Visit note: small-batch machine tending

The customer moves parts between machines from a cart and has no room for a fence. They need a six-axis collaborative robot arm with a camera built in at the wrist, delivered with their three-finger gripper fitted. We expect to sell 1,000 a year.

**Work**
- 12 kg at 1,300 mm from the shoulder axis, gripper or other tool included. Two shifts a day.
- Base and shoulder at 100°/s or more, the other joints at 150°/s.
- Base and tool turn at least 240° each way, the others 150°.
- Returns to a taught point within ±0.2 mm.
- If power fails at full stretch with full load, the load may sink 50 mm at most, then stays there.
- Contact with people to ISO 10218-1 and ISO/TS 15066.

**Surroundings**
- Coolant mist and dust: IP54, 5 to 40 °C.
- Arm, camera, gripper and dressing together under 40 kg, so that two people can lift it onto the cart.

**What it must fit**
- Cart deck: closed steel plate, four M10 threads on a 174 mm circle, 20 mm deep.
- Our control box: 48 V DC, 300 W as a rule and 1,500 W for a second, with EtherCAT. It sends separate feeds for motors, logic and safety; a stop cuts the motors' and the safety feed. Its cable ends in an M23 hybrid plug.
- Tools: ISO 9409-1-50-4-M6. Sensors plug into two M8 outlets at the tool, 8 and 5 pins, 24 V.
- The gripper: 36 mm spigot, 12 mm long, with three radial M4 threads 8 mm above its shoulder. It weighs 0.64 kg, grips with 50 N, and has its own 24 V lead, which must be led up the arm from the cart.

**Cost**
Factory cost should stay under €10,000 without the gripper. They have compared prices, and will not pay for a made-to-order machine.

## Design

**What full stretch asks of the joints**

The payload alone puts 12 × 9.81 × 1.30 = 153 N m on the shoulder (J2) and 12 × 9.81 × 0.664 = 78 N m on the elbow (J3). With the arm's own weight I estimate 285 and 130 N m, to be confirmed by weighing the links. These two figures size the drives, the brakes and the tubes.

**Links side by side**

A motor and gear sit in each joint. Motors gathered in the base would lighten the arm, but belts or shafts would have to cross up to five joints, and cables need the same way.

A forked elbow would load its bearing evenly, but the fork stops the forearm from folding past the upper arm. I put the links side by side: the upper tube's axis lies 185 mm beside J1 and the forearm's 50.3 mm. At their widest the bare tubes pass with 185 − 50.3 − 68 − 44.5 = 22 mm between them. J3 can then turn 166° each way.

The lengths are 636.1 mm from J2 to J3, 557.9 mm to J4 and 106 mm on to the tool's axis, 1,300 mm in all.

**Three joint sizes for six axes**

Backlash decides the gear. A planetary gear with 3 arcminutes of play would leave J1 loose by 0.00087 × 1,300 = 1.1 mm at the tool, against ±0.2 mm asked. Strain wave gears come with a crossed roller bearing that carries the next link without a second support.

| | J1, J2 | J3 | J4 to J6 |
|---|---|---|---|
| Gear size, ratio | 32, 120 | 25, 100 | 17, 100 |
| Mean / peak limit, N m | 216 / 353 | 108 / 157 | 39 / 54 |
| Motor | 2.4 N m, 600 W | 1.4 N m, 420 W | 0.5 N m, 160 W |

The next smaller gear in the table fails at both main joints: 157 N m against 285, and 54 against 130. J1 carries no weight about its axis, but it shares J2's drive to keep the number of different parts down. A wrist joint's 39 N m holds 12 kg at 331 mm from its axis, less what the wrist itself weighs.

The circular spline is the output, so the motor makes one turn more than the ratio. At 75% efficiency, lifting takes 285 / (121 × 0.75) = 3.1 N m at J2 and 1.7 N m at J3. Both exceed the motors' steady torque, and the mean load must stay under the gears' rating. Full load at full stretch is therefore work for seconds.

**A brake that a small solenoid can release**

A spring-applied friction brake on the J2 motor would need about 280 N of clamping on 50 mm discs, and its magnet would have to pull that off at every start. I separate the two tasks. A wave spring permanently clamps a four-tooth ratchet between two lined discs on the motor shaft. To brake, light springs lift a 5 mm pin into the ratchet's path.

The clutch would slip at 2 × 0.35 × 280 N × 22.75 mm = 4.46 N m. A shim trims it to 4.4, which is 532 N m at the joint. That is 1.87 times the static load. The four lifting springs push with about 4 N together, and the lever cuts this to under 2 N at the plunger, where the solenoid, on the safety feed, starts with 3 N.

The price is play: the rotor can turn up to a quarter turn before a tooth meets the pin.

The pin is case-hardened and stands in 3 mm wear steel. Guide pins are cold headed, since 24 go into each arm. Ratchets and plates are laser-cut.

**Knowing the angle without torque sensors**

An optical disc reads the motor, and a two-pole magnetic ring on the centre tube reads the output. One motor turn is 360 / 121 = 2.98° at J2, so the ring only has to tell which turn it is. Contact force is estimated from motor current. Six torque sensors would sense it better, but they work against the cost aim.

**Cast links with turned ends**

Milled from solid, the shoulder housing would start as a 12 kg billet. Pressure die casting needs dearer tools than 1,000 arms a year repay, and the cable rooms need sand cores anyway. Gravity die casting in A356 suits base, housings, tubes and elbow. One wrist housing serves three joints. Seats, rims and holes are machined.

The upper tube narrows from Ø136 to Ø102 and ends at Ø110. An extruded tube would need a separate end piece for each diameter. At the waist, with a 4 mm wall, 285 N m gives 285,000 / 29,000 = 10 MPa, or 18 MPa with the brake slipping, against about 60 MPa that cast A356-T6 endures, so strength does not set the wall. Stiffness does: with 200 N m on average, the tube's bending lowers the tool by 200,000 × 458 × 973 / (72,000 × 1,750,000) = 0.7 mm, and half the wall would roughly double that.

Links meet on H7/g6 spigots. A diamond pin clocks each one, and radial countersunk screws hold it under a rubber band. At the upper tube's root, with the brake slipping, the most loaded of twelve M4 screws takes 2 × 532 / (12 × 0.061) = 1.45 kN.

**Wires that twist instead of slip rings**

Slip rings would have to carry motor current and four data pairs. The ranges are limited, so the wires run through the centre tubes and twist. J4 and J5 have 135 mm of free length for 180°, which is 1,333° a metre. The data cable bears 1,340°. J6 has a 200 mm loop, which 270° would twist by 1,350° a metre, so J6 turns only 265° each way, or 1,325° a metre. Wires tied 3 mm short would pass the limit, so all three joints need more free length or less travel. Each bundle is held on both sides of a joint, so no plug takes the twist.

Each joint has its own drive board, linked to the next by power and EtherCAT. In J1 and J2 an aluminium bridge leads 6 W to the housing at about 3 K/W, a rise of 18 K over it; J3's leads 3.3 W at about 8 K/W, or 26 K. The gripper's lead runs outside, in a conduit strapped to both tubes, so that it comes off with the gripper.

**The tool end**

The end module is turned from 6061 tube. It carries the M8 outlets, a button, the tool board and the camera, and closes with an ISO tool flange. The camera hangs from a steel bracket, with two dowels at each end so that it keeps its calibration. Two shells cover it: the upper, cast, also holds two buttons, and the lower, moulded, the window. A turned adapter joins the gripper to the flange.

**Keeping mist out**

The gear has O-rings and a sealed bearing. Where links turn on each other, the seam band has a greased lip over the 0.5 mm gap. A rubber wedge seals each moulded PC-ABS cap. Foam tape seals the pod's hood. Sealant for the pod's seam and the light ring's edges isn't in the model yet, and must be added.

**Assembly and service**

Each joint is built and tested on the bench. Links are then joined from the base outward, the wires plugged in, and the caps fitted; gripper and conduit come last. Under a cap lie the boards, and under them the clutch and brake. The clutch's shim is chosen on the bench to set its slip torque.

**Check against the brief**

- **12 kg at 1,300 mm:** missed as a steady load, because J2 and J3 exceed their gears' mean rating. Short lifts stay under the gears' peaks, with 285 N m against 353 and 130 against 157, leaving 68 and 27 N m for acceleration, which must be kept low; the motors' overload of up to 31% is to be tested. J2 and J3 need gears with mean limits above 285 and 130 N m, and motors that give 3.1 and 1.7 N m steadily at the speeds asked. These four figures rest on estimated weights, so the links must be weighed first, and what J3 gains must be added to J2's load. The model below has neither these drives nor the longer conduit loops that the turning range needs, and can't be released until the changes, tests and costing named in this list are done.
- **Speed:** met at the motors' rated power, with 118°/s at J1 and J2, 170°/s at J3 and 181°/s at the wrist. Lifting full load at full stretch misses it: 100°/s at J2 would take 285 × 1.745 / 0.75 = 663 W from a 600 W motor, and 150°/s at J3 would take 130 × 2.618 / 0.75 = 454 W from a 420 W one. Until J2 and J3 have stronger motors, the controller slows that move and, since a slower lift takes the same torque, lets them cool after it.
- **Turning range:** missed with the gripper's conduit fitted, which makes the ranges smaller. Its loops and the gripper's lead must be made long enough for 240° at base and tool and 150° elsewhere. Their lengths have to be worked out, and whether they then run without catching on the arm or the camera pod must be tried. Until then the controller keeps to the travel they allow, which is to be tested. The arm alone meets the need, clear of the deck, with 270° at the base, 265° at the tool and at least 166° elsewhere. There are no hard stops; the controller limits travel, and this limit must be made safety-rated to ISO 10218-1.
- **±0.2 mm, and two shifts a day:** to be tested.
- **Power failure:** holding torque is sufficient, with 532 N m against 285 at J2 and 232 against 130 at J3. A quarter motor turn lets the tool face sink 16.9 mm from J2, 10.3 mm from J3, 1.6 mm from J4 and up to 1.8 mm from J5, about 31 mm in all. The pin's rise and the clutch's slip add to this, so the 50 mm limit is to be tested.
- **Contact with people:** to be tested. Estimating force from current is the weak spot. Speed near people must be set by the blows measured, and a joint that squeezes harder than ISO/TS 15066 allows must get a torque sensor, even at the expense of the cost aim. The passing tubes' 22 mm gap must grow, since ISO 13854 asks 25 mm for a finger.
- **IP54:** to be tested once the missing sealant is added, with the arm on the closed deck, which it needs under the base.
- **5 to 40 °C:** to be tested.
- **Under 40 kg:** met as modelled, at an estimated 34.5 kg, but open with the stronger drives. These and their housings, at J1 too if it still shares J2's, must stay within the 5.5 kg left.
- **Deck, tool pattern, outlets, gripper and M23 plug:** met. The base bolts reach 16 mm into the deck. The gripper's threads are drawn 90° apart, which the customer must confirm. Even 50 N at each finger can't hold by friction the 11.2 kg that gripper and adapter leave for a part: 3 × 50 × 0.5 = 75 N against 110 N. He must say whether such parts get another tool.
- **300 W mean, 1,500 W peak:** to be tested on the customer's cycle.
- **Cost:** not costed, which must be done before release. Shared joint sizes, one wrist housing for three joints, castings and current sensing serve it.
- **Another weak spot:** the camera bracket's leg yields at about 140 N pulled outward at the pod's nose. The manual must tell people to lead the arm by the module, but a knock can still bend the leg, so it needs thicker sheet.

design.py (build123d, millimetres) builds the pieces and their assembly, and ends with product, the parts list, where each made piece names the folder of its shop programs. Its other words: bodies: what moves as one, the first standing still; joins: how the copies of a body hold; joints: a tree, each at 0 in the pose drawn; stops: copies that meet at the end of a range; couples: gears, screws, belts and cables; followers: pushed along until they touch; springs: their two ends; cables: drawn only; order: each copy with the way it comes from, and how far; show: about six seconds of the product at work; stands: false if it is held, hung or bolted down; mounted: what a wall, door or bench holds; part_of: the larger machine; yearly: how many are made in a year; spec: the ratings, loads, sizes and flows of such a product; drives: what moves each axis; tools: tool points with their payload; harnesses: wires and cables with their ends, holds and runs, cut to length. Part 1 of 4:

FILE: design.py
"""Six-axis collaborative arm, 12 kg at 1300 mm, with a wrist camera, a three-finger hand and a dress conduit."""

import math
from collections import namedtuple
from dataclasses import dataclass
from functools import cache

from build123d import *


# ---------------------------------------------------------------- axes
SHOULDER_HEIGHT = 165.2
UPPER_ARM = 636.1
FOREARM = 557.9
WRIST_OFFSET = 156.3  # J5 beside J1
WRIST_LENGTH = 106  # J4 to J6 along J5, and forearm to J5 along J4
FLANGE_LENGTH = 113.15  # J5 to the tool face
FOREARM_OFFSET = WRIST_OFFSET - WRIST_LENGTH

OUTLET_ANGLE = -60
J2_ANGLE = 16
J3_ANGLE = 86.5
J4_ANGLE = 90 - J2_ANGLE - J3_ANGLE
J6_ANGLE = 200  # the camera's bearing from +x

# ---------------------------------------------------------------- fits and standard screws
SLIP = 0.04  # pilots, bonded seats; on the diameter
PILOT_PLAY = 0.05  # H7/g6, the wide spigots between links
SNUG = 0.02  # H7/h6, bored and turned to gauges: what centres a gear, and bearing rings that slide
PRESS = 0.03  # pins in reamed holes: dowels are ground to m6, headed pins are knurled
DIAMOND = (0.4, 0.7)  # half diagonals of the rhombus that relieves a diamond pin, over its diameter
BEARING_FIT = 0.01  # k5 journals
BAND_STRETCH, JOINT_BAND_STRETCH, BAND_SLACK = 0.01, 0.015, 0.8  # a rubber band is moulded and drawn so much small, to 0.8 on its radius, and lies flush once it is on
RUNNING_GAP = 0.5  # between links that turn on each other
LEAD_IN = 0.5
BOARD = 1.6
PITCH = {2: 0.4, 2.5: 0.45, 3: 0.5, 4: 0.7, 5: 0.8, 6: 1, 8: 1, 10: 1.5, 12: 1, 20: 1.5, 23: 1}  # fine from M8 on, but for M10
CLEARANCE = {2.5: 2.9, 3: 3.4, 4: 4.5, 5: 5.5, 6: 6.6, 10: 11}
HEAD = {2.5: 4.5, 3: 5.5, 4: 7, 5: 8.5, 6: 10, 10: 16}
KEY = {2.5: 2, 3: 2.5, 4: 3, 5: 4, 6: 5, 10: 8}
SINK = 2.24  # ISO 10642 head over its thread
SUNK = 0.3  # countersunk heads lie this far under a round face
DRILL_POINT = 0.3  # length of a 118 degree point over its diameter

# Screws in metal go in with medium thread locker, which is not listed as a join
Screws = namedtuple("Screws", "size length count circle", defaults=[0])
Bore = namedtuple("Bore", "at along d depth tap tap_depth sink ream flat", defaults=[0, 0, 0, 0, False])


@dataclass(frozen=True)
class Neck:
    """The socket on which two links meet: the other link's spigot enters it, a diamond pin clocks it, and a band hides the radial screws."""

    d: float  # the link's outside at the seam
    length: float
    outside: float
    bore: float
    seat: float  # where the bore ends in a shoulder, from the neck's root
    screws: Screws
    pin: tuple  # the diamond pin, half in the shoulder and half in the spigot

    @property
    def screw_z(self):
        """The middle of the overlap, unless the countersink would break the neck's end there."""
        return min((self.length + max(self.seat, 0)) / 2, self.length - 0.6 - SINK * self.screws.size / 2)

    @property
    def mouth_r(self):
        return self.bore / 2 - self.pin[0] - 2.5

    @property
    def back(self):
        """Where the shoulder ends inside the link."""
        return min(-3, self.seat - 7)


@dataclass(frozen=True)
class Drive:
    """One size of joint. Its frame has z along the axis, from the bright ring toward the cap, and x toward the port."""

    name: str
    neck: Neck  # of the link that its output flange carries
    ring_width: float
    barrel_d: float
    crown_d: float
    height: float
    port_z: float
    rim: tuple  # height of the housing's slanted rim, at the back and at the port
    cap_rim: tuple
    cap_edge: float
    dish_d: float
    wall: float
    room_r: float
    gear: int
    ratio: int
    gear_d: float
    spline_d: float
    pitch_d: float
    spline_width: float
    roller_width: float
    brim: float
    plate: float
    gear_screws: Screws
    output_screws: Screws
    bearing: tuple  # name, bore, outside, width
    retainer: tuple  # in a DIN 472 groove under the fixed bearing: groove, its width, the ring's thickness and width
    support: tuple  # the bearing that steadies the centre tube's encoder end
    tube_bore: float
    input_bore: float  # of the wave generator
    stator_d: float
    rotor_d: float
    magnet_bore: float
    iron: float
    winding: float
    lead_d: float  # the way by which the motor's leads pass the ledge
    posts: Screws  # of the cap, on its pillars
    pillar: int
    mounts: Screws  # of the brake; the boards' standoffs stand on the same circle
    mount_turn: float  # from a pillar on to a brake screw, and back to a standoff
    standoffs: tuple
    seat_d: float  # of the slip clutch and the motor's encoder ring
    circlip: tuple  # DIN 471: groove, thickness, width
    clutch_r: float
    lining: float
    preload: int  # N on the friction discs
    ratchet_r: float
    guide_r: float
    engaging_r: float
    disc_r: float
    pivot_x: float
    plunger_x: float
    track_r: float  # of the encoders
    bundle: float  # the wires through the centre tube
    fuse: float  # A, in the feed to the next joint
    rated: float
    peak: float
    speed: float
    motor: str
    amps: float
    grams: dict

    def __hash__(self):
        return hash(self.name)

    def __post_init__(self):
        size = vars(self)
        size["foot_z"] = self.neck.length + RUNNING_GAP
        size["hub_z"] = self.neck.seat - 5.5
        size["spline_z"] = self.neck.length - 1
        size["roller_z"] = self.spline_z + self.spline_width
        size["brim_z"] = self.roller_z + self.roller_width
        size["plate_z"] = self.brim_z + self.brim
        size["shoulder_z"] = self.plate_z + self.plate
        size["lower_bearing_z"] = self.spline_z - self.bearing[3]
        size["washer_z"] = self.lower_bearing_z - WAVE_WASHER
        size["shaft_z"] = self.shoulder_z - BEARING_LIP
        size["upper_bearing_z"] = self.shaft_z - self.bearing[3]
        size["plate_hub_z"] = self.upper_bearing_z - self.retainer[1] - 1.5 * (self.retainer[0] - self.bearing[2])
        size["iron_z"] = self.shoulder_z + 1 + self.winding
        size["iron_top"] = self.iron_z + self.iron
        size["ledge_z"] = self.iron_top + self.winding + 1
        size["deck_z"] = self.ledge_z + GUIDE_RING
        size["engaging_z"] = self.deck_z + SPRING_FITTED  # released
        size["lever_z"] = self.deck_z + 9.4
        size["pivot_z"] = self.deck_z + 4.8
        size["solenoid_z"] = self.lever_z + LEVER_SHEET + PLUNGER_OUT
        size["ratchet_z"] = self.engaging_z + ENGAGING_PLATE + STOP_PIN_OUT + BRAKE_CLEARANCE
        size["disc_z"] = self.ratchet_z - self.lining - FRICTION_DISC
        size["clutch_z"] = self.disc_z - RESILIENT_PLATE - CLUTCH_SHIM
        size["circlip_z"] = self.ratchet_z + RATCHET + self.lining + FRICTION_DISC
        size["motor_ring_z"] = self.circlip_z + self.circlip[1]
        size["shaft_top"] = self.motor_ring_z + ENCODER_RING
        size["support_z"] = self.clutch_z - 2.5 - self.support[3]
        size["tube_d"] = self.support[1]
        size["shaft_bore"] = self.tube_d + 1.5
        size["encoder_z"] = self.ledge_z + self.standoffs[0]
        size["disc_hub"] = round(self.encoder_z - DISC_READER - DISC_GAP - self.motor_ring_z, 1)
        size["output_ring_z"] = self.encoder_z + BOARD + READ_GAP
        size["tube_top"] = self.output_ring_z + ENCODER_RING
        size["driver_z"] = self.encoder_z + BOARD + self.standoffs[1]
        size["boss_z"] = self.ledge_z + self.pillar
        size["board_r"] = self.room_r - 1
        size["post_angles"] = [(k + 0.5) * 360 / self.posts.count for k in range(self.posts.count)]
        size["brake_angle"] = 360 / self.posts.count  # where the solenoid stands
        size["lead_angle"] = -self.brake_angle  # where the motor's leads come up


WAVE_WASHER, WAVE_WASHER_FREE = 1.5, 3
BEARING_LIP = 3.5  # the motor plate's shoulder over the fixed bearing
RETAINER_PLAY = 0.05  # between that bearing and its retaining ring; the rest of the groove lies beside the bearing's corner
SPLINE_PILOT = 3  # the output flange's collar round the circular spline
RESILIENT_PLATE, RESILIENT_FREE = 5, 9  # the slip clutch's wave spring, fitted and free
CLUTCH_SHIM = 1  # under that spring; chosen from 0.1 to 2 on the bench
FRICTION_DISC, LEVER_SHEET = 0.76, 0.91
GUIDE_RING, ENGAGING_PLATE, BRAKE_PLATE, RATCHET = 4.76, 3.04, 1.52, 1.9
BEND_RADIUS = 1
BRAKE_CLEARANCE = 0.9  # from the stop pin to the ratchet, released
BRAKE_LIFT = BRAKE_CLEARANCE + RATCHET  # engaged, the pin stands across the whole tooth
SPRING_WIRE, SPRING_D, SPRING_COILS, SPRING_FREE, SPRING_FITTED = 0.32, 6.6, 2.5, 8.6, 2.4
GUIDE_PIN_D, GUIDE_SPIGOT_D, PIVOT_PIN_D, PIN_HEAD_RIM, PIN_HEAD_HEIGHT = 5.5, 5, 2.5, 1, 0.8
STOP_PIN_D, STOP_PIN_OUT = 5, 3.4
SOLENOID, SOLENOID_STROKE, PLUNGER_D, PLUNGER_OUT = (13, 15, 20), 7, 5, 8.4
SOLENOID_SCREWS = Screws(2.5, 4, 2, 10)
ENCODER_RING, READ_GAP, RING_SCREW = 3.5, 1.6, Screws(2, 4, 1)
DISC_READER, DISC_GAP = 1.05, 0.65  # the optical reader's height under the encoder board, and its gap to the motor's code disc with the rotor on its shoulder
BOARD_SCREW = 6
# A heat bridge leads the loss of the half bridges to the ledge: a large joint's 6 W through a pad on its shelf, at 3 K/W, and J3's 3.3 W through the board's planes,
# at 8 K/W; a wrist joint's 1 W needs none. It stands at the back, turned so far; its sizes run from back to front, and across
Bridge = namedtuple("Bridge", "turn leg sides notch screws_at screws_apart gap nose", defaults=[None])  # gap: in the encoder board
BRIDGES = {"Large": Bridge(0, (-67, -55), (-17, 19), (11, 19), (-63, -3), 14, 38, -40), "Medium": Bridge(30, (-51.5, -42), (-15, 15), (-6, 6), (-47, 0), 21, 45)}
BRIDGE_SHELF, BRIDGE_NOTCH, BRIDGE_SCREWS = 6, 12, Screws(4, 45, 2)
HEAT_PAD, HEAT_PAD_WIDTH, HEAT_PAD_SQUEEZE, TRANSISTOR_HEIGHT = 1.5, 13, 0.3, 1
GROMMET_HOLE, GROMMET_D, GROMMET_FLANGE = 14, 18, 1.2
CAP_WALL, CAP_NOTCH, CAP_DRAFT = 2.5, 16, 2
RIM_STEP, RIM_SPIGOT = 1.8, 2.2  # the step on a housing's rim and the spigot inside it, which seat the cap band
GASKET_WALL, GASKET_RELIEF, GASKET_SQUEEZE = 3.9, 0.3, (1, 0.6)  # the cap band: room over the spigot, and squeeze at the back and at the port
GASKET_GRIP, GASKET_LIP_GRIP, GASKET_LIP = 0.7, 0.2, 2  # its grip on the spigot and in the cap, and the height of its lip there
RING_FACET = 0.7  # how far the bright ring falls over the first quarter of its width
LIP, LIP_DROP, LIP_PRESS = 0.85, 1.5, 0.6  # the seam band's lip runs on the foot of the joint's housing

LARGE = Drive(
    "Large", Neck(148, 19.5, 143, 133, 8.5, Screws(4, 12, 12), (5, 10)), ring_width=9,
    barrel_d=153, crown_d=145, height=203, port_z=105, rim=(121, 187), cap_rim=(146, 192), cap_edge=7, dish_d=114, wall=5, room_r=70.2,
    gear=32, ratio=120, gear_d=142, spline_d=110, pitch_d=81, spline_width=14, roller_width=25, brim=3.5, plate=5,
    gear_screws=Screws(5, 45, 12, 132), output_screws=Screws(5, 35, 16, 100), bearing=("6809", 45, 58, 7), retainer=(61, 2.15, 1.9, 3.5), support=("6706", 30, 37, 4),
    tube_bore=26, input_bore=34, stator_d=118, rotor_d=70, magnet_bore=50, iron=24, winding=7, lead_d=12,
    posts=Screws(4, 10, 4, 128), pillar=85, mounts=Screws(4, 14, 4, 128), mount_turn=25, standoffs=(25, 10),
    seat_d=40, circlip=(37.5, 1.75, 4.4), clutch_r=25, lining=0.8, preload=280,
    ratchet_r=32, guide_r=36, engaging_r=42, disc_r=50, pivot_x=-35, plunger_x=48, track_r=25.5, bundle=5.5, fuse=10,
    rated=216, peak=353, speed=120, motor="48 V 600 W 2.4 N m", amps=12,
    grams=dict(flexspline=230, outer=880, inner=830, spline=440, cam=600, stator=1050, magnets=300))
MEDIUM = Drive(
    "Medium", Neck(116, 16, 111, 102, 6, Screws(4, 12, 8), (4, 10)), ring_width=6,
    barrel_d=120, crown_d=113, height=156, port_z=80, rim=(92, 141), cap_rim=(111, 146), cap_edge=6, dish_d=84, wall=4.5, room_r=54,
    gear=25, ratio=100, gear_d=110, spline_d=85, pitch_d=64, spline_width=10, roller_width=20, brim=3, plate=4,
    gear_screws=Screws(4, 35, 12, 102), output_screws=Screws(4, 25, 16, 77), bearing=("6807", 35, 47, 7), retainer=(49.5, 1.85, 1.75, 4), support=("6705", 25, 32, 4),
    tube_bore=20, input_bore=27, stator_d=88, rotor_d=53, magnet_bore=40, iron=20, winding=5, lead_d=11,
    posts=Screws(4, 10, 3, 96), pillar=65, mounts=Screws(3, 12, 3, 97), mount_turn=30, standoffs=(25, 10),
    seat_d=34, circlip=(32.3, 1.5, 3.8), clutch_r=21, lining=0.8, preload=170,
    ratchet_r=27.5, guide_r=28, engaging_r=34, disc_r=39, pivot_x=-28, plunger_x=39, track_r=21.5, bundle=5, fuse=5,
    rated=108, peak=157, speed=180, motor="48 V 420 W 1.4 N m", amps=8,
    grams=dict(flexspline=150, outer=520, inner=380, spline=200, cam=260, stator=490, magnets=140))
SMALL = Drive(
    "Small", Neck(85, 11.5, 81, 74, 4, Screws(3, 10, 8), (3, 8)), ring_width=4,
    barrel_d=90, crown_d=82, height=114, port_z=55, rim=(60, 100), cap_rim=(74, 104), cap_edge=5, dish_d=58, wall=4, room_r=39.5,
    gear=17, ratio=100, gear_d=80, spline_d=60, pitch_d=43, spline_width=6, roller_width=15, brim=2, plate=3,
    gear_screws=Screws(3, 25, 12, 74), output_screws=Screws(3, 20, 16, 54), bearing=("6805", 25, 37, 7), retainer=(39, 1.6, 1.5, 3.2), support=("6703", 17, 23, 4),
    tube_bore=14, input_bore=19, stator_d=64, rotor_d=38, magnet_bore=28, iron=11, winding=3.5, lead_d=9,
    posts=Screws(3, 8, 3, 69), pillar=50, mounts=Screws(3, 12, 3, 70), mount_turn=30, standoffs=(24, 8),
    seat_d=24, circlip=(22.9, 1.2, 3.2), clutch_r=15.5, lining=0.5, preload=80,
    ratchet_r=21, guide_r=21, engaging_r=26.6, disc_r=29, pivot_x=-22, plunger_x=29, track_r=18, bundle=4.5, fuse=4,
    rated=39, peak=54, speed=180, motor="48 V 160 W 0.5 N m", amps=3,
    grams=dict(flexspline=55, outer=200, inner=150, spline=60, cam=100, stator=160, magnets=42))

# ---------------------------------------------------------------- housings, tubes and elbow
UPPER_ROOT = Neck(136, 14, 131, 122, 0, Screws(4, 12, 12), (5, 10))
UPPER_TOP = Neck(110, 12, 106, 98, -1, Screws(4, 12, 8), (4, 10))
FOREARM_ROOT = Neck(89, 11.5, 85, 76, -2, Screws(4, 12, 8), (4, 10))
FOREARM_TOP = SMALL.neck

# reach: from the joint's axis to the neck's root; flare: of the port toward the barrel, in degrees; seam: a fine groove round the port, so far behind the band
Housing = namedtuple("Housing", "drive neck reach flare seam", defaults=[0])
SEAM_WIDTH, SEAM_DEPTH = 0.8, 0.5
SHOULDER_HOUSING = Housing(LARGE, LARGE.neck, 80, 0)
ARM_HOUSING = Housing(LARGE, UPPER_ROOT, 84, 8, 5)
ELBOW_HOUSING = Housing(MEDIUM, UPPER_TOP, 68, 2)
WRIST_HOUSING = Housing(SMALL, SMALL.neck, WRIST_LENGTH - SMALL.port_z, 0)

UPPER_TUBE = UPPER_ARM - ARM_HOUSING.reach - UPPER_ROOT.length - ELBOW_HOUSING.reach - UPPER_TOP.length
UPPER_WAIST = [(30, 62.5), (70, 56.5), (130, 52.5), (230, 51), (350, 52.5)]  # along the tube, radius
ELBOW_REACH = 62
FOREARM_TUBE = FOREARM - ELBOW_REACH - FOREARM_ROOT.length - WRIST_HOUSING.reach - FOREARM_TOP.length
FOREARM_WAIST = [(80, 41.5), (210, 40), (340, 41)]
TUBE_WALL = 4
ELBOW_WALL = 4.5

# ---------------------------------------------------------------- base
BASE_HEIGHT = SHOULDER_HEIGHT - LARGE.port_z
FOOT_D, FOOT_HEIGHT = 200, 10
BASE_BOLTS = Screws(10, 30, 4, 174)
BASE_WASHER = (10.5, 20, 2)
BASE_WALL = 8
POCKET_R, POCKET_AT, POCKET_FLOOR, SPOT_FACE = 25, 99.5, 12, 1.2
DOWEL_D, DOWEL_ANGLE = 6, 55  # two locating holes beside opposite bolts
OUTLET_D, OUTLET_Z, OUTLET_THREAD = 42, 30, 20
CLIP_BOSS, CLIP_BOSS_D, CLIP_SCREW = (63, -16.5, 33), 10, Screws(4, 8, 1)  # a P-clip takes the wires' twist off the socket
CLIP_REACH, CLIP_WIDTH, CLIP_WALL = 12, 10, 1.2
EARTH_BOSS, EARTH_SCREW, EARTH_LUG = (63, 16.5, 33), Screws(4, 8, 1), 0.8  # left bare of paint, for the socket's earth lead

# ---------------------------------------------------------------- end module; z as J6, x toward the camera
TOOL_Z = SMALL.port_z - FLANGE_LENGTH
MODULE_HEIGHT, MODULE_LIP_BORE, MODULE_LIP_Z = 41, 52, -33
LIGHT_RING_ROOM, LIGHT_RING_HEIGHT, MODULE_PILOT, LAMPS, LAMP_Z = 5, 4.8, 79, 8, -42.3
FLANGE_RIM_Z, FLANGE_FLOOR_Z, FLANGE_ROOM = TOOL_Z + 4.5, -45, 68
MODULE_SCREWS, MODULE_SCREW_TURN = Screws(3, 16, 4, 73.5), 22.5
MODULE_PIN, MODULE_PIN_ANGLE = (3, 8), 157.5  # clocks the flange
TOOL_FACE_D, TOOL_RECESS, TOOL_RECESS_DEPTH, TOOL_PIN = 63, 31.5, 5, 6  # ISO 9409-1-50-4-M6
TOOL_SCREWS = Screws(6, 12, 4, 50)
TOOL_BOARD_D, TOOL_BOARD_Z = 67, 1 - MODULE_HEIGHT - BOARD
TOOL_BOARD_SCREWS, TOOL_BOARD_TURN = Screws(2.5, 6, 2, 59), 112.5
RELIEF_R, RELIEF_WIDTH, RELIEF_DEPTH, RELIEF_LAND = 27.5, 9.5, 0.5, 15  # in the lip, over the tool board's tracks and vias; its ends lie so many degrees from the screws
TIE_POST, TIE_POST_X, TIE_POST_SCREW = 25, -4.5, Screws(3, 6, 1)  # on the tool board, for the wires from J6
SOCKET_ANGLES, SOCKET_Z, SOCKET_THREAD = (-69, -114), -16, 8  # M8 sensor sockets, 8 and 5 pins
BUTTON_ANGLE, BUTTON_Z, BUTTON_THREAD = 62, -20, 12
SPOT_R = 41.5  # flat seats under sockets and button

# ---------------------------------------------------------------- camera pod; rows are z, inner x, outer x, width
POD_SPLIT, POD_BOTTOM, POD_WALL, POD_FULLNESS = -40, -115, 2.8, 2.7
POD_UPPER = ((POD_SPLIT, 46, 102, 74), (-34, 46.2, 101.7, 73.5), (-26, 46.5, 101.2, 72.6), (-15, 47.2, 99.8, 70.6), (-5, 49, 96.5, 66), (2, 52, 91, 57), (6.5, 57, 84, 43), (8.5, 63, 77, 24))
POD_UPPER_ROOM = ((POD_SPLIT - 1, 49, 99, 67.2), (-34, 49.3, 98.6, 66.4), (-26, 49.7, 98, 65.2), (-15, 50.4, 96.6, 63.2), (-6, 52.2, 93.2, 58.6), (0, 55, 88.4, 50.5), (3.6, 59.5, 81.5, 37), (5, 64, 76, 22))
POD_LOWER = ((POD_SPLIT, 46, 102, 74), (-65, 46.6, 101.4, 72.6), (-90, 47.6, 100.4, 70), (POD_BOTTOM, 49.5, 98.5, 65))
POD_STRAP_X, POD_STRAP_WIDTH, POD_STRAP_DEPTH = 72, 20, 0.5
POD_BUTTON_Z, POD_BUTTON_D, POD_BUTTON_DISH, POD_BUTTON_LEAN = (-11, -28), 10, 15, 8
HOOD_WIDTH, HOOD_TOP, HOOD_FLOOR, HOOD_BLEND = 45, -3, 4.5, 7
HOOD_TAPE, HOOD_TAPE_GAP, HOOD_REBATE = 3, (1.8, 2.3), 37  # foam between hood and module: its section, and its room below, above and across
FLUTE_X, FLUTE_D, FLUTE_TOP = 62, 11, -47
POD_SCREWS = Screws(3, 16, 2, 53.5)
LENS_X, WINDOW_D = 75, 34
LAMP_FACE_RIM, LAMP_FACE_DEPTH = 4, 0.5  # the sunken face round the window
BRACKET_X, BRACKET_WIDTH, BRACKET_TOP, BRACKET_SHEET, BRACKET_BEND = 40, 26, -7.5, 4.76, 7
BRACKET_SCREWS, BRACKET_SCREW_Z = Screws(4, 10, 2, 14), -13.5
BRACKET_PIN, BRACKET_PIN_Y, BRACKET_PIN_Z, CAMERA_PIN_X = (3, 8), 9.5, -20.5, 66  # two dowels at each end of the bracket keep the camera's calibration
PIN_SLOT = (0.5, BRACKET_PIN[0] + SNUG)  # the second dowel of each pair slides in a slot: between its centres, and across
CAMERA_LEAD_D, CAMERA_LEAD_Z, CAMERA_BUNDLE, CAMERA_GROMMET = 12.5, -24.5, 3, (14, 8)
CAMERA_SCREWS, CAMERA_SIDE = Screws(3, 10, 2, 16), 29

# ---------------------------------------------------------------- hand; z from the top of its body
ADAPTER_HEIGHT, ADAPTER_FLOOR, HAND_SPIGOT, HAND_SPIGOT_LENGTH = 22, 4.5, 36, 12
ADAPTER_PIN, ADAPTER_PIN_SHANK = (TOOL_PIN, 12), 7
HAND_SCREWS, HAND_SCREW_Z, HAND_SCREW_ANGLES = Screws(4, 20, 3), 8, (90, 180, 270)
HAND_D, HAND_TOP_D, HAND_SEAM, HAND_LENGTH = 60, 54, 48, 91
HAND_LEAD_ANGLE, HAND_LEAD_Z = 141, -9
FINGERS, FINGER_ANGLE, FINGER_WIDTH, FINGER_PIN = 3, 62, 14, 4
FINGER_RANGE = (-26, 33)  # from 143 open until the pads nearly meet
FINGER_PIVOT, FINGER_KNUCKLE, FINGER_TIP = (19, -85), (42, -106), (46, -152)
KNUCKLE_HEAD = 6

# ---------------------------------------------------------------- dress conduit; places are along the tube, and out from its axis
CONDUIT_D, CONDUIT_PITCH, CONDUIT_WALL, HOLDER, HOLDER_WIDTH = 36, 13, 1.5, 50, 14
STRAP_WIDTH, STRAP_THICKNESS = 20, 3
UPPER_CONDUIT = (((85, 108), (340, 100)), (215, 103), (30, 30))  # straps, sag, ends
FORE_CONDUIT = (((92, 90), (348, 90)), (235, 66), (20, 30))
CONDUIT_FOOT, HAND_LEAD_D = (300, 110, 0), 4.5

# ---------------------------------------------------------------- nets that boards and wires share
FIELDBUS, CAMERA_PAIRS, PHASES = ("TXP", "TXN", "RXP", "RXN"), ("CAM_AP", "CAM_AN", "CAM_BP", "CAM_BN"), ("U", "V", "W")
SCREENS = ("SCREEN",) * 4  # one for each pair
ENCODER_LINK, LINK_ASIDE = ("+3V3", "GND", "COUNT_A", "COUNT_B", "INDEX", "SSCK", "SSD"), 3.5
TOOL_CHANNELS = 4
SOCKET_NETS = (("+24V_TOOL", "DI1", "DI2", "DI3", "DO1", "DO2", "DO3", "GND"), ("+24V_TOOL", "DI4", "DO4", "AI", "GND"))
BUTTON_NETS, CAMERA_NETS = ("FREE", "GND"), ("+24V_CAMERA", "GND", *CAMERA_PAIRS, *SCREENS[:2], "POINT", "VISION")
POWER_NETS, TOOL_POWER_NETS = ("+48V", "+48V", "GND", "GND", "LOGIC", "SAFE"), ("LOGIC", "GND")
LOGIC_AMPS, SAFE_AMPS, BRAKE_NETS = 1.4, 0.3, ("BRAKE_FEED", "COIL")
BUS_AMPS = (10, 8, 5, 3.1, 2.4, 1.7, 1)  # without end, on the way into J1 to J6 and the tool board


# ================================================================ sketches and tools that the pieces share
def polar(r, angle, z=0.0):
    return Vector(r * math.cos(math.radians(angle)), r * math.sin(math.radians(angle)), z)


def angles(count, half_step=False):
    return [(k + 0.5 * half_step) * 360 / count for k in range(count)]


def circle_of(screws, z, half_step=False):
    return [polar(screws.circle / 2, a, z) for a in angles(screws.count, half_step)]


def corners(points):
    """The points of an outline; a third number breaks that corner by a chamfer."""
    flat, out = [Vector(p[0], p[1]) for p in points], []
    for k, point in enumerate(points):
        near = (flat[k - 1], flat[(k + 1) % len(flat)]) if len(point) > 2 else ()
        out += [flat[k] + (other - flat[k]).normalized() * point[2] for other in near] or [flat[k]]
    return out


def half_section(*points, on=Plane.XY):
    """A sketch of (radius, height) points, to be revolved about the normal of the plane."""
    with BuildSketch(Plane(on.origin, on.x_dir, -on.y_dir)) as sketch:
        with BuildLine():
            Polyline(*corners(points), close=True)
        make_face()
    return sketch.sketch


def ring_section(bore, outside, z0, z1, edge=None, on=Plane.XY):
    broken = (edge,) if edge else ()
    return half_section((bore / 2, z0, *broken), (outside / 2, z0, *broken), (outside / 2, z1, *broken), (bore / 2, z1, *broken), on=on)


def normal_of(plane):
    return Axis(plane.origin, plane.z_dir)


def tapped(at, along, size, depth, through=0):
    """A tapped hole: drilled three pitches deeper than its thread, or to the depth `through`."""
    pitch = PITCH[size]
    return Bore(Vector(at), Vector(along), round(size - pitch, 2), through or depth + 3 * pitch, size, depth)


@cache
def cutter(d, depth, tap, tap_depth, sink, ream, flat):
    """What drill, tap and countersink take out, from z = 0 along +z."""
    r = (ream or d) / 2
    mouth = [(tap / 2, -1), (tap / 2, tap_depth), (r, tap_depth)] if tap else [(sink / 2, -1), (sink / 2, 0), (r, sink / 2 - r)] if sink else [(r, -1)]
    with BuildPart() as tool:
        revolve(half_section((0, -1), *mouth, (r, depth), (0, depth + (0 if flat else DRILL_POINT * d))), Axis.Z)
    return tool.part


def drilled(bores):
    return [Plane(b.at, z_dir=b.along) * cutter(*b[2:]) for b in bores]


def radial(neck, on, r):
    """Point and inward direction of each screw of a neck, on the radius r."""
    return [(on.from_local_coords(polar(r, a, neck.screw_z)), on.origin - on.from_local_coords(polar(1, a))) for a in angles(neck.screws.count, True)]


def neck_pin_point(neck):
    return polar((neck.bore - neck.pin[0]) / 2 - 1.5, 90, neck.seat)


def neck_pin_bore(neck, on, way, fit, gap=0.0):
    d, length = neck.pin
    return Bore(on.from_local_coords(neck_pin_point(neck) + Vector(0, 0, gap)), on.z_dir * way, d - 0.2, length / 2 + 1, ream=d + fit)


def neck_bores(neck, on=Plane.XY):
    size = neck.screws.size
    screws = [Bore(at, way, CLEARANCE[size], (neck.outside - neck.bore) / 2 + 0.5, sink=SINK * size) for at, way in radial(neck, on, neck.outside / 2 - SUNK)]
    return screws + [neck_pin_bore(neck, on, -1, 0)]


def spigot_bores(neck, on=Plane.XY, past=1.2, gap=0.0):
    depth = neck.screws.length + SUNK - (neck.outside - neck.bore) / 2 + past
    return [tapped(at, way, neck.screws.size, depth) for at, way in radial(neck, on, neck.bore / 2)] + [neck_pin_bore(neck, on, 1, -PRESS, gap)]


def neck_section(neck, on=Plane.XY):
    """The neck before its socket is bored."""
    return half_section((neck.mouth_r, 0), (neck.outside / 2, 0), (neck.outside / 2, neck.length, 0.3), (neck.mouth_r, neck.length), on=on)


def socket_section(neck, on=Plane.XY):
    r = neck.bore / 2
    return half_section((0, neck.seat), (r, neck.seat), (r, neck.length - LEAD_IN), (r + LEAD_IN + 0.2, neck.length + 0.2), (0, neck.length + 0.2), on=on)


def barrel_r(j, z):
    """Radius of the slightly crowned barrel: widest at the port's axis."""
    end_r, end_z = (j.neck.d / 2, j.foot_z) if z < j.port_z else (j.crown_d / 2, j.height)
    return j.barrel_d / 2 - (j.barrel_d / 2 - end_r) * ((z - j.port_z) / (end_z - j.port_z)) ** 2


def barrel_section(j, z0, z1, inset=0.0):
    with BuildSketch(Plane.XZ) as sketch:
        with BuildLine():
            side = Spline([(barrel_r(j, z) - inset, z) for z in (z0 + (z1 - z0) * k / 6 for k in range(7))])
            Polyline(side @ 1, (0, z1), (0, z0), side @ 0)
        make_face()
    return sketch.sketch


def slant(j, rim, lift=0.0):
    """The slanted plane of a rim, low at the back and high at the port."""
    return Plane((0, 0, sum(rim) / 2 + lift), (j.barrel_d, 0, rim[1] - rim[0]), (rim[0] - rim[1], 0, j.barrel_d))


def rim_spigot_height(j):
    """Square to the rim."""
    return RIM_SPIGOT * slant(j, j.rim).z_dir.Z


def rim_spigot(j, grow=0.0):
    """The oval that runs a step's width inside the barrel, half way up the spigot; it lies in the plane of the rim."""
    rim, middle = slant(j, j.rim), slant(j, j.rim, RIM_SPIGOT / 2)
    back, side, front = (barrel_r(j, z) - RIM_STEP + grow for z in (j.rim[0], rim.origin.Z, j.rim[1]))
    centre = rim.to_local_coords(middle.origin).X + (front - back) / 2 / rim.x_dir.X
    with BuildSketch(mode=Mode.PRIVATE) as oval:
        with Locations((centre, 0)):
            Ellipse((front + back) / 2 / rim.x_dir.X, side)
    return oval.sketch


def port_plane(h):
    return Plane((h.reach, 0, h.drive.port_z), (0, 0, 1), (1, 0, 0))


def port_blend(h, steps=48):
    """The port flows into the barrel: a loft from the port's round face to a saddle just under the barrel's skin."""
    j, r = h.drive, h.neck.d / 2
    up, down = j.rim[1] - 1 - j.port_z, min(r + 12, j.port_z - j.foot_z - 0.3)
    wrap = min(math.asin(2 * r / j.barrel_d) + 0.25, math.radians(85))
    flare = math.tan(math.radians(h.flare))

    def rib(turn):
        across, high = math.sin(turn), math.cos(turn)
        z = j.port_z + high * ((up + down) / 2 + (up - down) / 2 * high)
        outward = Vector(math.cos(wrap * across), math.sin(wrap * across), 0)
        start, end = Vector(h.reach, r * across, j.port_z + r * high), outward * (barrel_r(j, z) - 0.25) + Vector(0, 0, z)
        way = Vector(-1, flare * across / 2, flare * high)
        bend = start + way * ((end - start).dot(outward) / way.dot(outward))
        return [start * (1 - t) ** 2 + bend * 2 * t * (1 - t) + end * t * t for t in (k / 6 for k in range(7))]

    def loop(points):
        return Wire([Edge.make_spline(points, periodic=True, parameters=list(range(steps + 1)))])

    rows = list(zip(*(rib(math.pi + 2 * math.pi * k / steps) for k in range(steps))))
    loops, inside = [loop(list(row)) for row in rows], loop([Vector(-5, 0.6 * p.Y, j.port_z + 0.6 * (p.Z - j.port_z)) for p in rows[-1]])
    faces = [Face(loops[0]), *Shell.make_loft(loops).faces(), *Shell.make_loft([loops[-1], inside], ruled=True).faces(), Face(inside)]
    return Solid(Shell(faces)).fix()


# ================================================================ castings
def brake_screw_points(j, z=0.0):
    return [polar(j.mounts.circle / 2, a + j.mount_turn, z) for a in j.post_angles]


def standoff_points(j, z=0.0):
    return [polar(j.mounts.circle / 2, a - j.mount_turn, z) for a in j.post_angles]


def bridge_screw_points(j, z=0.0, turned=True):
    bridges = [BRIDGES[j.name]] if j.name in BRIDGES else []
    return [(Vector(*b.screws_at, z) + Vector(0, side * b.screws_apart / 2)).rotate(Axis.Z, b.turn * turned) for b in bridges for side in (1, -1)]


def lead_r(j):
    return (j.stator_d + j.lead_d) / 2 - 2


def housing_bores(h):
    j = h.drive
    reach = j.gear_screws.length - (j.shoulder_z - j.roller_z) + 1.3
    gear = [tapped(p, (0, 0, 1), j.gear_screws.size, reach) for p in circle_of(j.gear_screws, j.shoulder_z, True)]
    ledge = [(p, j.posts.size) for p in circle_of(j.posts, j.ledge_z, True)] + [(p, j.mounts.size) for p in brake_screw_points(j, j.ledge_z) + standoff_points(j, j.ledge_z)]
    posts = [tapped(p, (0, 0, -1), size, stud(size) + 1.6 * PITCH[size]) for p, size in ledge]
    posts += [tapped(p, (0, 0, -1), BRIDGE_SCREWS.size, stud(BRIDGE_SCREWS.size)) for p in bridge_screw_points(j, j.ledge_z)]
    leads = Bore(polar(lead_r(j), j.lead_angle, j.ledge_z), Vector(0, 0, -1), j.lead_d, j.ledge_z - j.iron_top + 1)
    return gear + posts + [leads] + neck_bores(h.neck, port_plane(h))


@cache
def housing_skin(h):
    j, blend = h.drive, port_blend(h)
    with BuildPart() as skin:
        revolve(barrel_section(j, j.foot_z, j.height), Axis.Z)
        add(blend)
        if h.seam:
            plane = port_plane(h).offset(-h.seam)
            outline = blend.intersect(Face.make_rect(2 * j.height, 2 * j.height, plane)).faces()[0].outer_wire()
            floor = [p - (p - plane.origin).normalized() * SEAM_DEPTH for p in (outline @ (k / 48) for k in range(48))]
            with BuildSketch(plane):
                Circle(j.height)
                add(plane.to_local_coords(Face(Wire([Edge.make_spline(floor, periodic=True)]))), mode=Mode.SUBTRACT)
            extrude(amount=-SEAM_WIDTH, mode=Mode.SUBTRACT)
    return skin.part


@cache
def housing_port_room(h):
    """The cored room in the port, and the channel by which the cables climb past the motor to the boards."""
    j, port = h.drive, port_plane(h)
    mouth, back, wide, gear = h.neck.mouth_r, h.neck.back, h.neck.d / 2 - j.wall - 1, j.gear_d / 2
    with BuildPart() as room:
        revolve(half_section((0, h.neck.length), (mouth, h.neck.length), (mouth, back), (wide, back - 3), (wide, -h.reach), (0, -h.reach), on=port), normal_of(port))
        revolve(half_section((0, 0), (gear + 3, 0), (gear + 3, j.shoulder_z + 2), (gear + 1, j.shoulder_z + 6), (gear + 1, j.ledge_z), (j.room_r - 3, j.ledge_z), (j.room_r - 3, j.height), (0, j.height)), Axis.Z, mode=Mode.SUBTRACT)
        with BuildSketch(Plane.YZ.offset(j.stator_d / 2 + 4)):
            with Locations((0, (j.port_z + j.ledge_z) / 2 + 2)):
                RectangleRounded(j.tube_bore + 4, j.ledge_z - j.port_z + 20, 5)
        extrude(amount=gear - j.stator_d / 2)
    return room.part


@cache
def make_housing(h):
    """T-shaped joint housing: the barrel is the motor's case, the port carries the next link."""
    j, port = h.drive, port_plane(h)
    gear, stator = j.gear_d / 2, j.stator_d / 2
    with BuildPart() as housing:
        add(housing_skin(h))
        split(bisect_by=slant(j, j.rim), keep=Keep.BOTTOM)
        with BuildSketch(slant(j, j.rim)):
            add(rim_spigot(j))
        extrude(amount=rim_spigot_height(j))
        revolve(ring_section(0, h.neck.outside, -2, h.neck.length, on=port), normal_of(port))
        add(housing_port_room(h), mode=Mode.SUBTRACT)
        revolve(socket_section(h.neck, port), normal_of(port), mode=Mode.SUBTRACT)
        # seats of gear and stator, and the ledge that carries brake, boards and cap
        revolve(half_section(
            (0, j.foot_z - 0.2), (gear + LEAD_IN + 0.2, j.foot_z - 0.2), (gear, j.foot_z + LEAD_IN), (gear, j.shoulder_z), (stator, j.shoulder_z, LEAD_IN),
            (stator, j.iron_top), (stator - 1, j.iron_top), (stator - 1, j.ledge_z), (j.room_r, j.ledge_z), (j.room_r, j.height), (0, j.height)), Axis.Z, mode=Mode.SUBTRACT)
        add(drilled(housing_bores(h)), mode=Mode.SUBTRACT)
    return housing.part


BOLT_ANGLES = angles(BASE_BOLTS.count, True)
BASE_TOP = Plane.XY.offset(BASE_HEIGHT)


def bolt_seats():
    return [Bore(p, Vector(0, 0, -1), 20.5, SPOT_FACE, flat=True) for p in circle_of(BASE_BOLTS, POCKET_FLOOR + SPOT_FACE, True)]


def base_bores():
    bolts = [Bore(p, Vector(0, 0, -1), CLEARANCE[BASE_BOLTS.size], POCKET_FLOOR + 3) for p in circle_of(BASE_BOLTS, POCKET_FLOOR + SPOT_FACE, True)]
    dowels = [Bore(polar(BASE_BOLTS.circle / 2 + 5, a, POCKET_FLOOR + SPOT_FACE), Vector(0, 0, -1), DOWEL_D - 0.2, POCKET_FLOOR + 3, ream=DOWEL_D) for a in (DOWEL_ANGLE, DOWEL_ANGLE + 180)]
    outlet = tapped((FOOT_D / 2, 0, OUTLET_Z), (-1, 0, 0), OUTLET_THREAD, 12, through=28)
    bosses = [tapped(at, (0, 0, 1), screws.size, screws.length) for at, screws in ((CLIP_BOSS, CLIP_SCREW), (EARTH_BOSS, EARTH_SCREW))]
    return bolts + dowels + [outlet, *bosses] + neck_bores(LARGE.neck, BASE_TOP)


@cache
def base_skin():
    with BuildPart() as skin:
        revolve(half_section((0, 0), (FOOT_D / 2, 0), (FOOT_D / 2 - 0.4, FOOT_HEIGHT), (LARGE.neck.d / 2, BASE_HEIGHT), (0, BASE_HEIGHT)), Axis.Z)
        with BuildSketch(Plane.YZ.offset(FOOT_D / 2)):  # the outlet's boss runs down to the foot
            with BuildLine():
                arch = ThreePointArc((OUTLET_D / 2, OUTLET_Z + 1), (0, OUTLET_Z + OUTLET_D / 2), (-OUTLET_D / 2, OUTLET_Z + 1))
                Polyline(arch @ 1, (-OUTLET_D / 2 - 1.2, 0), (OUTLET_D / 2 + 1.2, 0), arch @ 0)
            make_face()
        extrude(amount=-OUTLET_D)
        with Locations([polar(POCKET_AT, a, POCKET_FLOOR + SPOT_FACE) for a in BOLT_ANGLES]):
            Cone(POCKET_R - 2, POCKET_R, BASE_HEIGHT - POCKET_FLOOR, align=(Align.CENTER, Align.CENTER, Align.MIN), mode=Mode.SUBTRACT)
    return skin.part


@cache
def base_room():
    """Open to the deck, with a wall round each bolt pocket, and bosses for the clip and the earth."""
    top = LARGE.neck.bore / 2 - 3
    with BuildPart() as room:
        revolve(half_section((0, -4), (FOOT_D / 2 - BASE_WALL - 0.5, -4), (FOOT_D / 2 - BASE_WALL - 1, FOOT_HEIGHT - 2), (top, BASE_HEIGHT - 1), (0, BASE_HEIGHT - 1)), Axis.Z)
        with Locations([polar(POCKET_AT, a, -5) for a in BOLT_ANGLES]):
            Cone(POCKET_R + 4, POCKET_R + 7, BASE_HEIGHT + 5, align=(Align.CENTER, Align.CENTER, Align.MIN), mode=Mode.SUBTRACT)
        for x, y, z in (CLIP_BOSS, EARTH_BOSS):
            with BuildSketch(Plane.XY.offset(z)):
                SlotCenterPoint((1.2 * x, 1.2 * y), (x, y), CLIP_BOSS_D)
            extrude(amount=BASE_HEIGHT - z, taper=-2, mode=Mode.SUBTRACT)
    return room.part


@cache
def make_base():
    with BuildPart() as base:
        add(base_skin())
        add(base_room(), mode=Mode.SUBTRACT)
        with Locations((0, 0, BASE_HEIGHT)):
            Cylinder(LARGE.neck.mouth_r, 6, mode=Mode.SUBTRACT)
        revolve(neck_section(LARGE.neck, BASE_TOP), Axis.Z)
        revolve(socket_section(LARGE.neck, BASE_TOP), Axis.Z, mode=Mode.SUBTRACT)
        add(drilled(bolt_seats() + base_bores()), mode=Mode.SUBTRACT)
    return base.part


Tube = namedtuple("Tube", "length waist root top sides")  # sides: 1 if the joints at both ends face the same way
UPPER = Tube(UPPER_TUBE, tuple(UPPER_WAIST), UPPER_ROOT, UPPER_TOP, 1)
FORE = Tube(FOREARM_TUBE, tuple(FOREARM_WAIST), FOREARM_ROOT, FOREARM_TOP, -1)
SPIGOT_GAP = 0.3  # a tube bears on the neck's end, and stands clear of the shoulder


def tube_ends(tube):
    """The necks that the tube enters, each with its plane in the tube's frame."""
    return [(tube.root, Plane.XY.offset(-tube.root.length)), (tube.top, Plane((0, 0, tube.length + tube.top.length), (tube.sides, 0, 0), (0, 0, -1)))]


def tube_bores(tube):
    return [bore for neck, plane in tube_ends(tube) for bore in spigot_bores(neck, plane, past=2, gap=SPIGOT_GAP)]


def spigot_length(neck):
    return neck.length - neck.seat - SPIGOT_GAP


def spigot_bore_r(neck):
    return neck.outside / 2 - neck.screws.length - 0.5


def tube_line(tube, inset=0.0):
    return [(tube.root.d / 2 - inset, 0), *((r - inset, z) for z, r in tube.waist), (tube.top.d / 2 - inset, tube.length)]


def tube_r(tube, z):
    side = Edge.make_spline([Vector(*p) for p in tube_line(tube)])
    return side.intersect(Axis((0, z, 0), (1, 0, 0))).vertices()[0].X


def tube_room_section(tube, past=20):
    """The core: an even wall that thickens at both ends for the screws."""
    low, high = spigot_bore_r(tube.root), spigot_bore_r(tube.top)
    with BuildSketch(Plane.XZ) as sketch:
        with BuildLine():
            side = Spline([(tube_r(tube, z) - TUBE_WALL, z) for z in (25, *(z for z, r in tube.waist if z > 40), tube.length - 25)])
            Polyline(side @ 1, (high, tube.length - 3), (high, tube.length + past), (0, tube.length + past), (0, -past), (low, -past), (low, 3), side @ 0)
        make_face()
    return sketch.sketch


@cache
def make_tube(tube):
    """Waisted arm tube with a spigot at each end."""
    low, high = ((neck.bore - PILOT_PLAY) / 2 for neck in (tube.root, tube.top))
    z0, z1 = -spigot_length(tube.root), tube.length + spigot_length(tube.top)
    with BuildPart() as arm:
        with BuildSketch(Plane.XZ):
            with BuildLine():
                side = Spline(tube_line(tube))
                Polyline(side @ 1, (high, tube.length), (high, z1 - LEAD_IN), (high - LEAD_IN, z1), (0, z1), (0, z0), (low - LEAD_IN, z0), (low, z0 + LEAD_IN), (low, 0), side @ 0)
            make_face()
        revolve(axis=Axis.Z)
        revolve(tube_room_section(tube), Axis.Z, mode=Mode.SUBTRACT)
        add(drilled(tube_bores(tube)), mode=Mode.SUBTRACT)
    return arm.part


ARM_SIDE = SHOULDER_HOUSING.reach + LARGE.port_z  # the upper tube's axis beside J1
ELBOW_DROP = ARM_SIDE - MEDIUM.port_z - FOREARM_OFFSET
ELBOW_PORT = Plane((ELBOW_REACH, 0, -ELBOW_DROP), (0, 0, 1), (1, 0, 0))
ELBOW_NECKS = ((MEDIUM.neck, Plane.XY), (FOREARM_ROOT, ELBOW_PORT))


def elbow_bend(wall=0.0, steps=8):
    """Round sections that fan out from the J3 ring to the forearm, about the sharp inside of the bend."""
    big, small, sections = MEDIUM.neck.d / 2, FOREARM_ROOT.d / 2, []
    for k in range(steps + 1):
        turn = math.pi / 2 * k / steps
        inside = Vector(ELBOW_REACH - (ELBOW_REACH - big) * math.cos(turn), 0, (small - ELBOW_DROP) * math.sin(turn))
        across = Vector(-math.cos(turn), 0, -math.sin(turn))
        r = big - (big - small) * (k / steps) ** 2 * (1.5 - 0.5 * k / steps)
        sections.append(Face(Wire.make_circle(r - wall, Plane(inside + across * r, -across, (math.sin(turn), 0, -math.cos(turn))))))
    return sections


def elbow_bores():
    return [bore for neck, plane in ELBOW_NECKS for bore in neck_bores(neck, plane)]


@cache
def elbow_room(past=0):
    """The core: the bend's hollow, less a collar behind the forearm's socket, and the mouths of both necks."""
    with BuildPart() as room:
        loft(elbow_bend(ELBOW_WALL + 1))
        revolve(ring_section(2 * FOREARM_ROOT.mouth_r, FOREARM_ROOT.outside, FOREARM_ROOT.back, 0, on=ELBOW_PORT), normal_of(ELBOW_PORT), mode=Mode.SUBTRACT)
        for neck, plane in ELBOW_NECKS:
            revolve(ring_section(0, 2 * neck.mouth_r, -1, neck.length + past, on=plane), normal_of(plane))
    return room.part


@cache
def make_elbow():
    with BuildPart() as elbow:
        loft(elbow_bend())
        add(elbow_room(), mode=Mode.SUBTRACT)
        for neck, plane in ELBOW_NECKS:
            revolve(neck_section(neck, plane), normal_of(plane))
            revolve(socket_section(neck, plane), normal_of(plane), mode=Mode.SUBTRACT)
        add(drilled(elbow_bores()), mode=Mode.SUBTRACT)
    return elbow.part


# ================================================================ caps, rings and bands
def cap_section(j, inset=0.0):
    """The barrel's line runs on into a rounded rim round a shallow dish."""
    top, edge, low = j.height - inset, j.cap_edge - inset, j.cap_rim[0] - 6
    shoulder = (barrel_r(j, top - edge - 1) - inset, top - edge - 1)
    dish = j.dish_d / 2 + inset / 3
    with BuildSketch(Plane.XZ) as sketch:
        with BuildLine():
            side = Spline([(barrel_r(j, z) - inset, z) for z in (low, (low + shoulder[1]) / 2, shoulder[1])])
            rim = Spline(side @ 1, (shoulder[0] - edge - 2, top), tangents=[side % 1, (-1, 0)])
            Polyline(rim @ 1, (dish + 2, top), (dish, top - 1), (0, top - 1), (0, low), side @ 0)
        make_face()
    return sketch.sketch


def cap_pocket_r(j):
    return HEAD[j.posts.size] / 2 + 0.6


def cap_slots(j, width):
    """From each screw outward, past the rim."""
    with BuildSketch(mode=Mode.PRIVATE) as slots:
        with PolarLocations((j.posts.circle + CAP_NOTCH) / 2, j.posts.count, start_angle=j.post_angles[0]):
            SlotCenterToCenter(CAP_NOTCH, width)
    return slots.sketch


@cache
def cap_skin(j):
    """The cap's outside. Each screw sits in a notch that is open toward the rim."""
    floor = j.boss_z + CAP_WALL
    with BuildPart() as skin:
        revolve(cap_section(j), Axis.Z)
        with BuildSketch(Plane.XY.offset(floor)):
            add(cap_slots(j, 2 * cap_pocket_r(j)))
        extrude(amount=j.height - floor + 1, taper=-CAP_DRAFT, mode=Mode.SUBTRACT)
        with Locations(circle_of(j.posts, floor, True)):
            Cylinder(CLEARANCE[j.posts.size] / 2, 2 * CAP_WALL, mode=Mode.SUBTRACT)
    return skin.part


@cache
def cap_room(j):
    """Under each notch a boss stands on a pillar, and runs out into the wall."""
    with BuildPart() as room:
        revolve(cap_section(j, CAP_WALL), Axis.Z)
        with BuildSketch(Plane.XY.offset(j.boss_z)):
            add(cap_slots(j, 2 * cap_pocket_r(j) + 3.4))
        extrude(amount=j.height - j.boss_z, taper=-CAP_DRAFT, mode=Mode.SUBTRACT)
    return room.part

@cache
def make_cap(j):
    with BuildPart() as cap:
        add(cap_skin(j))
        add(cap_room(j), mode=Mode.SUBTRACT)
        split(bisect_by=slant(j, j.cap_rim), keep=Keep.TOP)
    return cap.part


def cap_band_foot(j):
    """As moulded; the band is taller at the back, and is squeezed more there."""
    return slant(j, [z - squeeze for z, squeeze in zip(j.rim, GASKET_SQUEEZE)])


@cache
def cap_band_skin(j):
    with BuildPart() as lip:
        revolve(barrel_section(j, j.rim[0] - 2, j.height, CAP_WALL - GASKET_LIP_GRIP), Axis.Z)
        split(bisect_by=slant(j, j.cap_rim, GASKET_LIP), keep=Keep.BOTTOM)
    with BuildPart() as skin:
        revolve(barrel_section(j, j.rim[0] - 2, j.height), Axis.Z)
        split(bisect_by=slant(j, j.cap_rim), keep=Keep.BOTTOM)
        add(lip.part)
        split(bisect_by=cap_band_foot(j), keep=Keep.TOP)
    return skin.part


@cache
def cap_band_room(j):
    with BuildPart() as room:
        with BuildSketch(slant(j, j.rim).offset(rim_spigot_height(j) + GASKET_RELIEF)):
            add(rim_spigot(j, -GASKET_GRIP))
        extrude(amount=-2 * RIM_SPIGOT)
        revolve(barrel_section(j, j.rim[0] - 3, j.height + 1, GASKET_WALL), Axis.Z)
    return room.part


@cache
def make_cap_band(j):
    """Pale sealing wedge between housing and cap. Its foot is stretched round the rim's spigot, which keeps it on the slope and seals at any height of the cap;
    the cap presses it down on the step, and its upper lip grips in the cap."""
    with BuildPart() as band:
        add(cap_band_skin(j))
        add(cap_band_room(j), mode=Mode.SUBTRACT)
    return band.part


@cache
def make_joint_ring(j):
    """Polished ring on the neck of the link that the joint carries, with a facet toward that link."""
    with BuildPart() as ring:
        bore, r, facet = j.neck.outside / 2 + 0.05, j.neck.d / 2, j.ring_width / 4
        revolve(half_section((bore, 0, 0.4), (r - RING_FACET, 0), (r, facet), (r, j.ring_width), (bore, j.ring_width)), Axis.Z)
    return ring.part


@cache
def make_seam_band(neck, start=0):
    """Rubber band, stretched over the neck's screws. At a joint it stands on the bright ring, and ends in a thin greased lip that seals the running gap:
    the housing's foot folds it down by twice what band and joint can stray together. Neck and ring are dry, and hold it with three times the lip's drag."""
    slack = min(round((JOINT_BAND_STRETCH if start else BAND_STRETCH) * neck.outside / 2, 1), BAND_SLACK)
    bore, r, top, tip = neck.outside / 2 - slack, neck.d / 2 - slack, neck.length - LIP_DROP, neck.length + RUNNING_GAP + LIP_PRESS
    lip = [(r, top), (bore + LIP, top), (bore + LIP, neck.length - 0.3), (r - 0.3, tip - 0.7), (r - 0.8, tip), (bore, neck.length + 0.2)]
    end = lip if start else [(r, neck.length), (bore, neck.length)]
    with BuildPart() as band:
        revolve(half_section((bore, start), (r, start), *end), Axis.Z)
    return band.part


# ================================================================ made parts of a joint
O_RING, O_RING_GROOVE, O_RING_DEPTH = 1, 1.6, 0.78


def race_r(j):
    return (j.gear_screws.circle + j.output_screws.circle) / 4


def flange_seal_r(j):
    return round((j.pitch_d + j.output_screws.circle - CLEARANCE[j.output_screws.size]) / 2) / 2


def plate_seal_r(j):
    return round(j.gear_screws.circle - CLEARANCE[j.gear_screws.size] - 3.6) / 2


def output_flange_bores(j):
    return [Bore(p, Vector(0, 0, -1), CLEARANCE[j.output_screws.size], j.spline_z - j.neck.seat + 1) for p in circle_of(j.output_screws, j.spline_z, True)]


@cache
def make_output_flange(j):
    """Enters the next link's neck; centres the circular spline, the centre tube and the lower bearing, whose outer ring floats on a wave washer."""
    rim, seat, top = (j.neck.bore - PILOT_PLAY) / 2, (j.bearing[2] + SNUG) / 2, j.neck.length
    pilot, collar = (j.spline_d + SNUG) / 2, j.spline_z + SPLINE_PILOT
    with BuildPart() as flange:
        revolve(half_section(
            (j.tube_bore / 2 + 1, j.hub_z, 0.3), (seat + 3, j.hub_z, LEAD_IN), (seat + 3, j.neck.seat), (rim, j.neck.seat, LEAD_IN), (rim, top, 0.3),
            (j.spline_d / 2 + 3, top), (j.spline_d / 2 + 3, collar, 0.3), (pilot, collar, 0.3), (pilot, j.spline_z), (seat, j.spline_z, 0.3), (seat, j.washer_z),
            (j.tube_bore / 2 + 1, j.washer_z, 0.1)), Axis.Z)
        r = flange_seal_r(j)
        revolve(ring_section(2 * r - O_RING_GROOVE, 2 * r + O_RING_GROOVE, j.spline_z - O_RING_DEPTH, j.spline_z + 0.1), Axis.Z, mode=Mode.SUBTRACT)
        add(drilled(output_flange_bores(j) + spigot_bores(j.neck)), mode=Mode.SUBTRACT)
    return flange.part


def output_ring_bore(j):
    return j.tube_d - 1


@cache
def make_centre_tube(j):
    """Guards the cables from the motor shaft, and brings the output's angle up to the encoder ring, which sits on a shoulder just over the support bearing."""
    spigot, shoulder, r, seat = j.tube_bore / 2 + 1 - SLIP / 2, j.washer_z, (j.tube_d - SNUG) / 2, (output_ring_bore(j) - SNUG) / 2
    with BuildPart() as tube:
        revolve(half_section(
            (j.tube_bore / 2, j.hub_z, 0.4), (spigot, j.hub_z, 0.3), (spigot, shoulder), (r, shoulder),
            (r, j.output_ring_z, 0.1), (seat, j.output_ring_z), (seat, j.tube_top, 0.3), (j.tube_bore / 2, j.tube_top, 0.4)), Axis.Z)
    return tube.part


def motor_plate_bores(j):
    return [Bore(p, Vector(0, 0, 1), CLEARANCE[j.gear_screws.size], j.plate + 1) for p in circle_of(j.gear_screws, j.plate_z, True)]


def retainer_groove(j):
    """DIN 472: diameter, lower and upper wall."""
    d, width, thickness, _ = j.retainer
    wall = j.upper_bearing_z - RETAINER_PLAY - thickness
    return d, wall, wall + width


@cache
def motor_plate_blank(j):
    seat, rim, hub = (j.bearing[2] + SNUG) / 2, (j.gear_d - SNUG) / 2, j.retainer[0] - j.bearing[2] / 2
    with BuildPart() as plate:
        revolve(half_section(
            (seat, j.plate_hub_z, LEAD_IN), (hub, j.plate_hub_z, 0.3), (hub, j.plate_z), (rim, j.plate_z, 0.3), (rim, j.shoulder_z, LEAD_IN),
            (seat - 2.5, j.shoulder_z, 0.3), (seat - 2.5, j.shaft_z), (seat, j.shaft_z)), Axis.Z)
    return plate.part


@cache
def make_motor_plate(j):
    """Shuts the gear's grease off from the motor, and holds the rotor's fixed bearing between a shoulder and a retaining ring.
    The gear's thrust of up to 220 N presses the bearing on the shoulder while the motor drives, and on the ring while the load does; the code disc stays in its reader's range."""
    with BuildPart() as plate:
        add(motor_plate_blank(j))
        revolve(ring_section(j.bearing[2], *retainer_groove(j)), Axis.Z, mode=Mode.SUBTRACT)
        r = plate_seal_r(j)
        revolve(ring_section(2 * r - O_RING_GROOVE, 2 * r + O_RING_GROOVE, j.plate_z - 0.1, j.plate_z + O_RING_DEPTH), Axis.Z, mode=Mode.SUBTRACT)
        add(drilled(motor_plate_bores(j)), mode=Mode.SUBTRACT)
    return plate.part


def shaft_flats(j):
    return j.seat_d - 2


def flats_z(j):
    return j.disc_z - 1


def circlip_groove(j):
    """DIN 471: diameter, lower and upper wall."""
    return j.circlip[0], j.circlip_z - 0.1, j.motor_ring_z


@cache
def motor_shaft_blank(j):
    bore, magnet, seat, step = (j.bearing[1] + BEARING_FIT + SLIP) / 2, (j.magnet_bore - SLIP) / 2, (j.seat_d - SNUG) / 2, j.iron_z + 5
    support, top = (j.support[2] - BEARING_FIT) / 2, j.support_z + j.support[3]
    with BuildPart() as shaft:
        revolve(half_section(
            (bore, j.shaft_z, 0.3), (bore + 1.6, j.shaft_z), (bore + 1.6, j.iron_z - 2), (magnet + 1.5, j.iron_z - 2, 0.3), (magnet + 1.5, j.iron_z), (magnet, j.iron_z),
            (magnet, j.clutch_z, 0.2), (seat, j.clutch_z), (seat, j.shaft_top, 0.3), (j.shaft_bore / 2, j.shaft_top, 0.3), (j.shaft_bore / 2, top + 0.5),
            (support - 0.8, top + 0.5), (support - 0.8, top), (support, top), (support, step, 0.3), (bore, step)), Axis.Z)
    return shaft.part


@cache
def make_motor_shaft(j):
    """Bonded on the wave generator; carries the magnet ring, the slip clutch under a circlip, the encoder ring, and in its bore the support bearing."""
    groove, low, top = circlip_groove(j)
    with BuildPart() as shaft:
        add(motor_shaft_blank(j))
        revolve(ring_section(groove, j.seat_d + 2, low, top), Axis.Z, mode=Mode.SUBTRACT)
        with Locations([(side * (shaft_flats(j) / 2 + 2), 0, flats_z(j)) for side in (1, -1)]):
            Box(4, j.seat_d, j.shaft_top - j.clutch_z, align=(Align.CENTER, Align.CENTER, Align.MIN), mode=Mode.SUBTRACT)
    return shaft.part
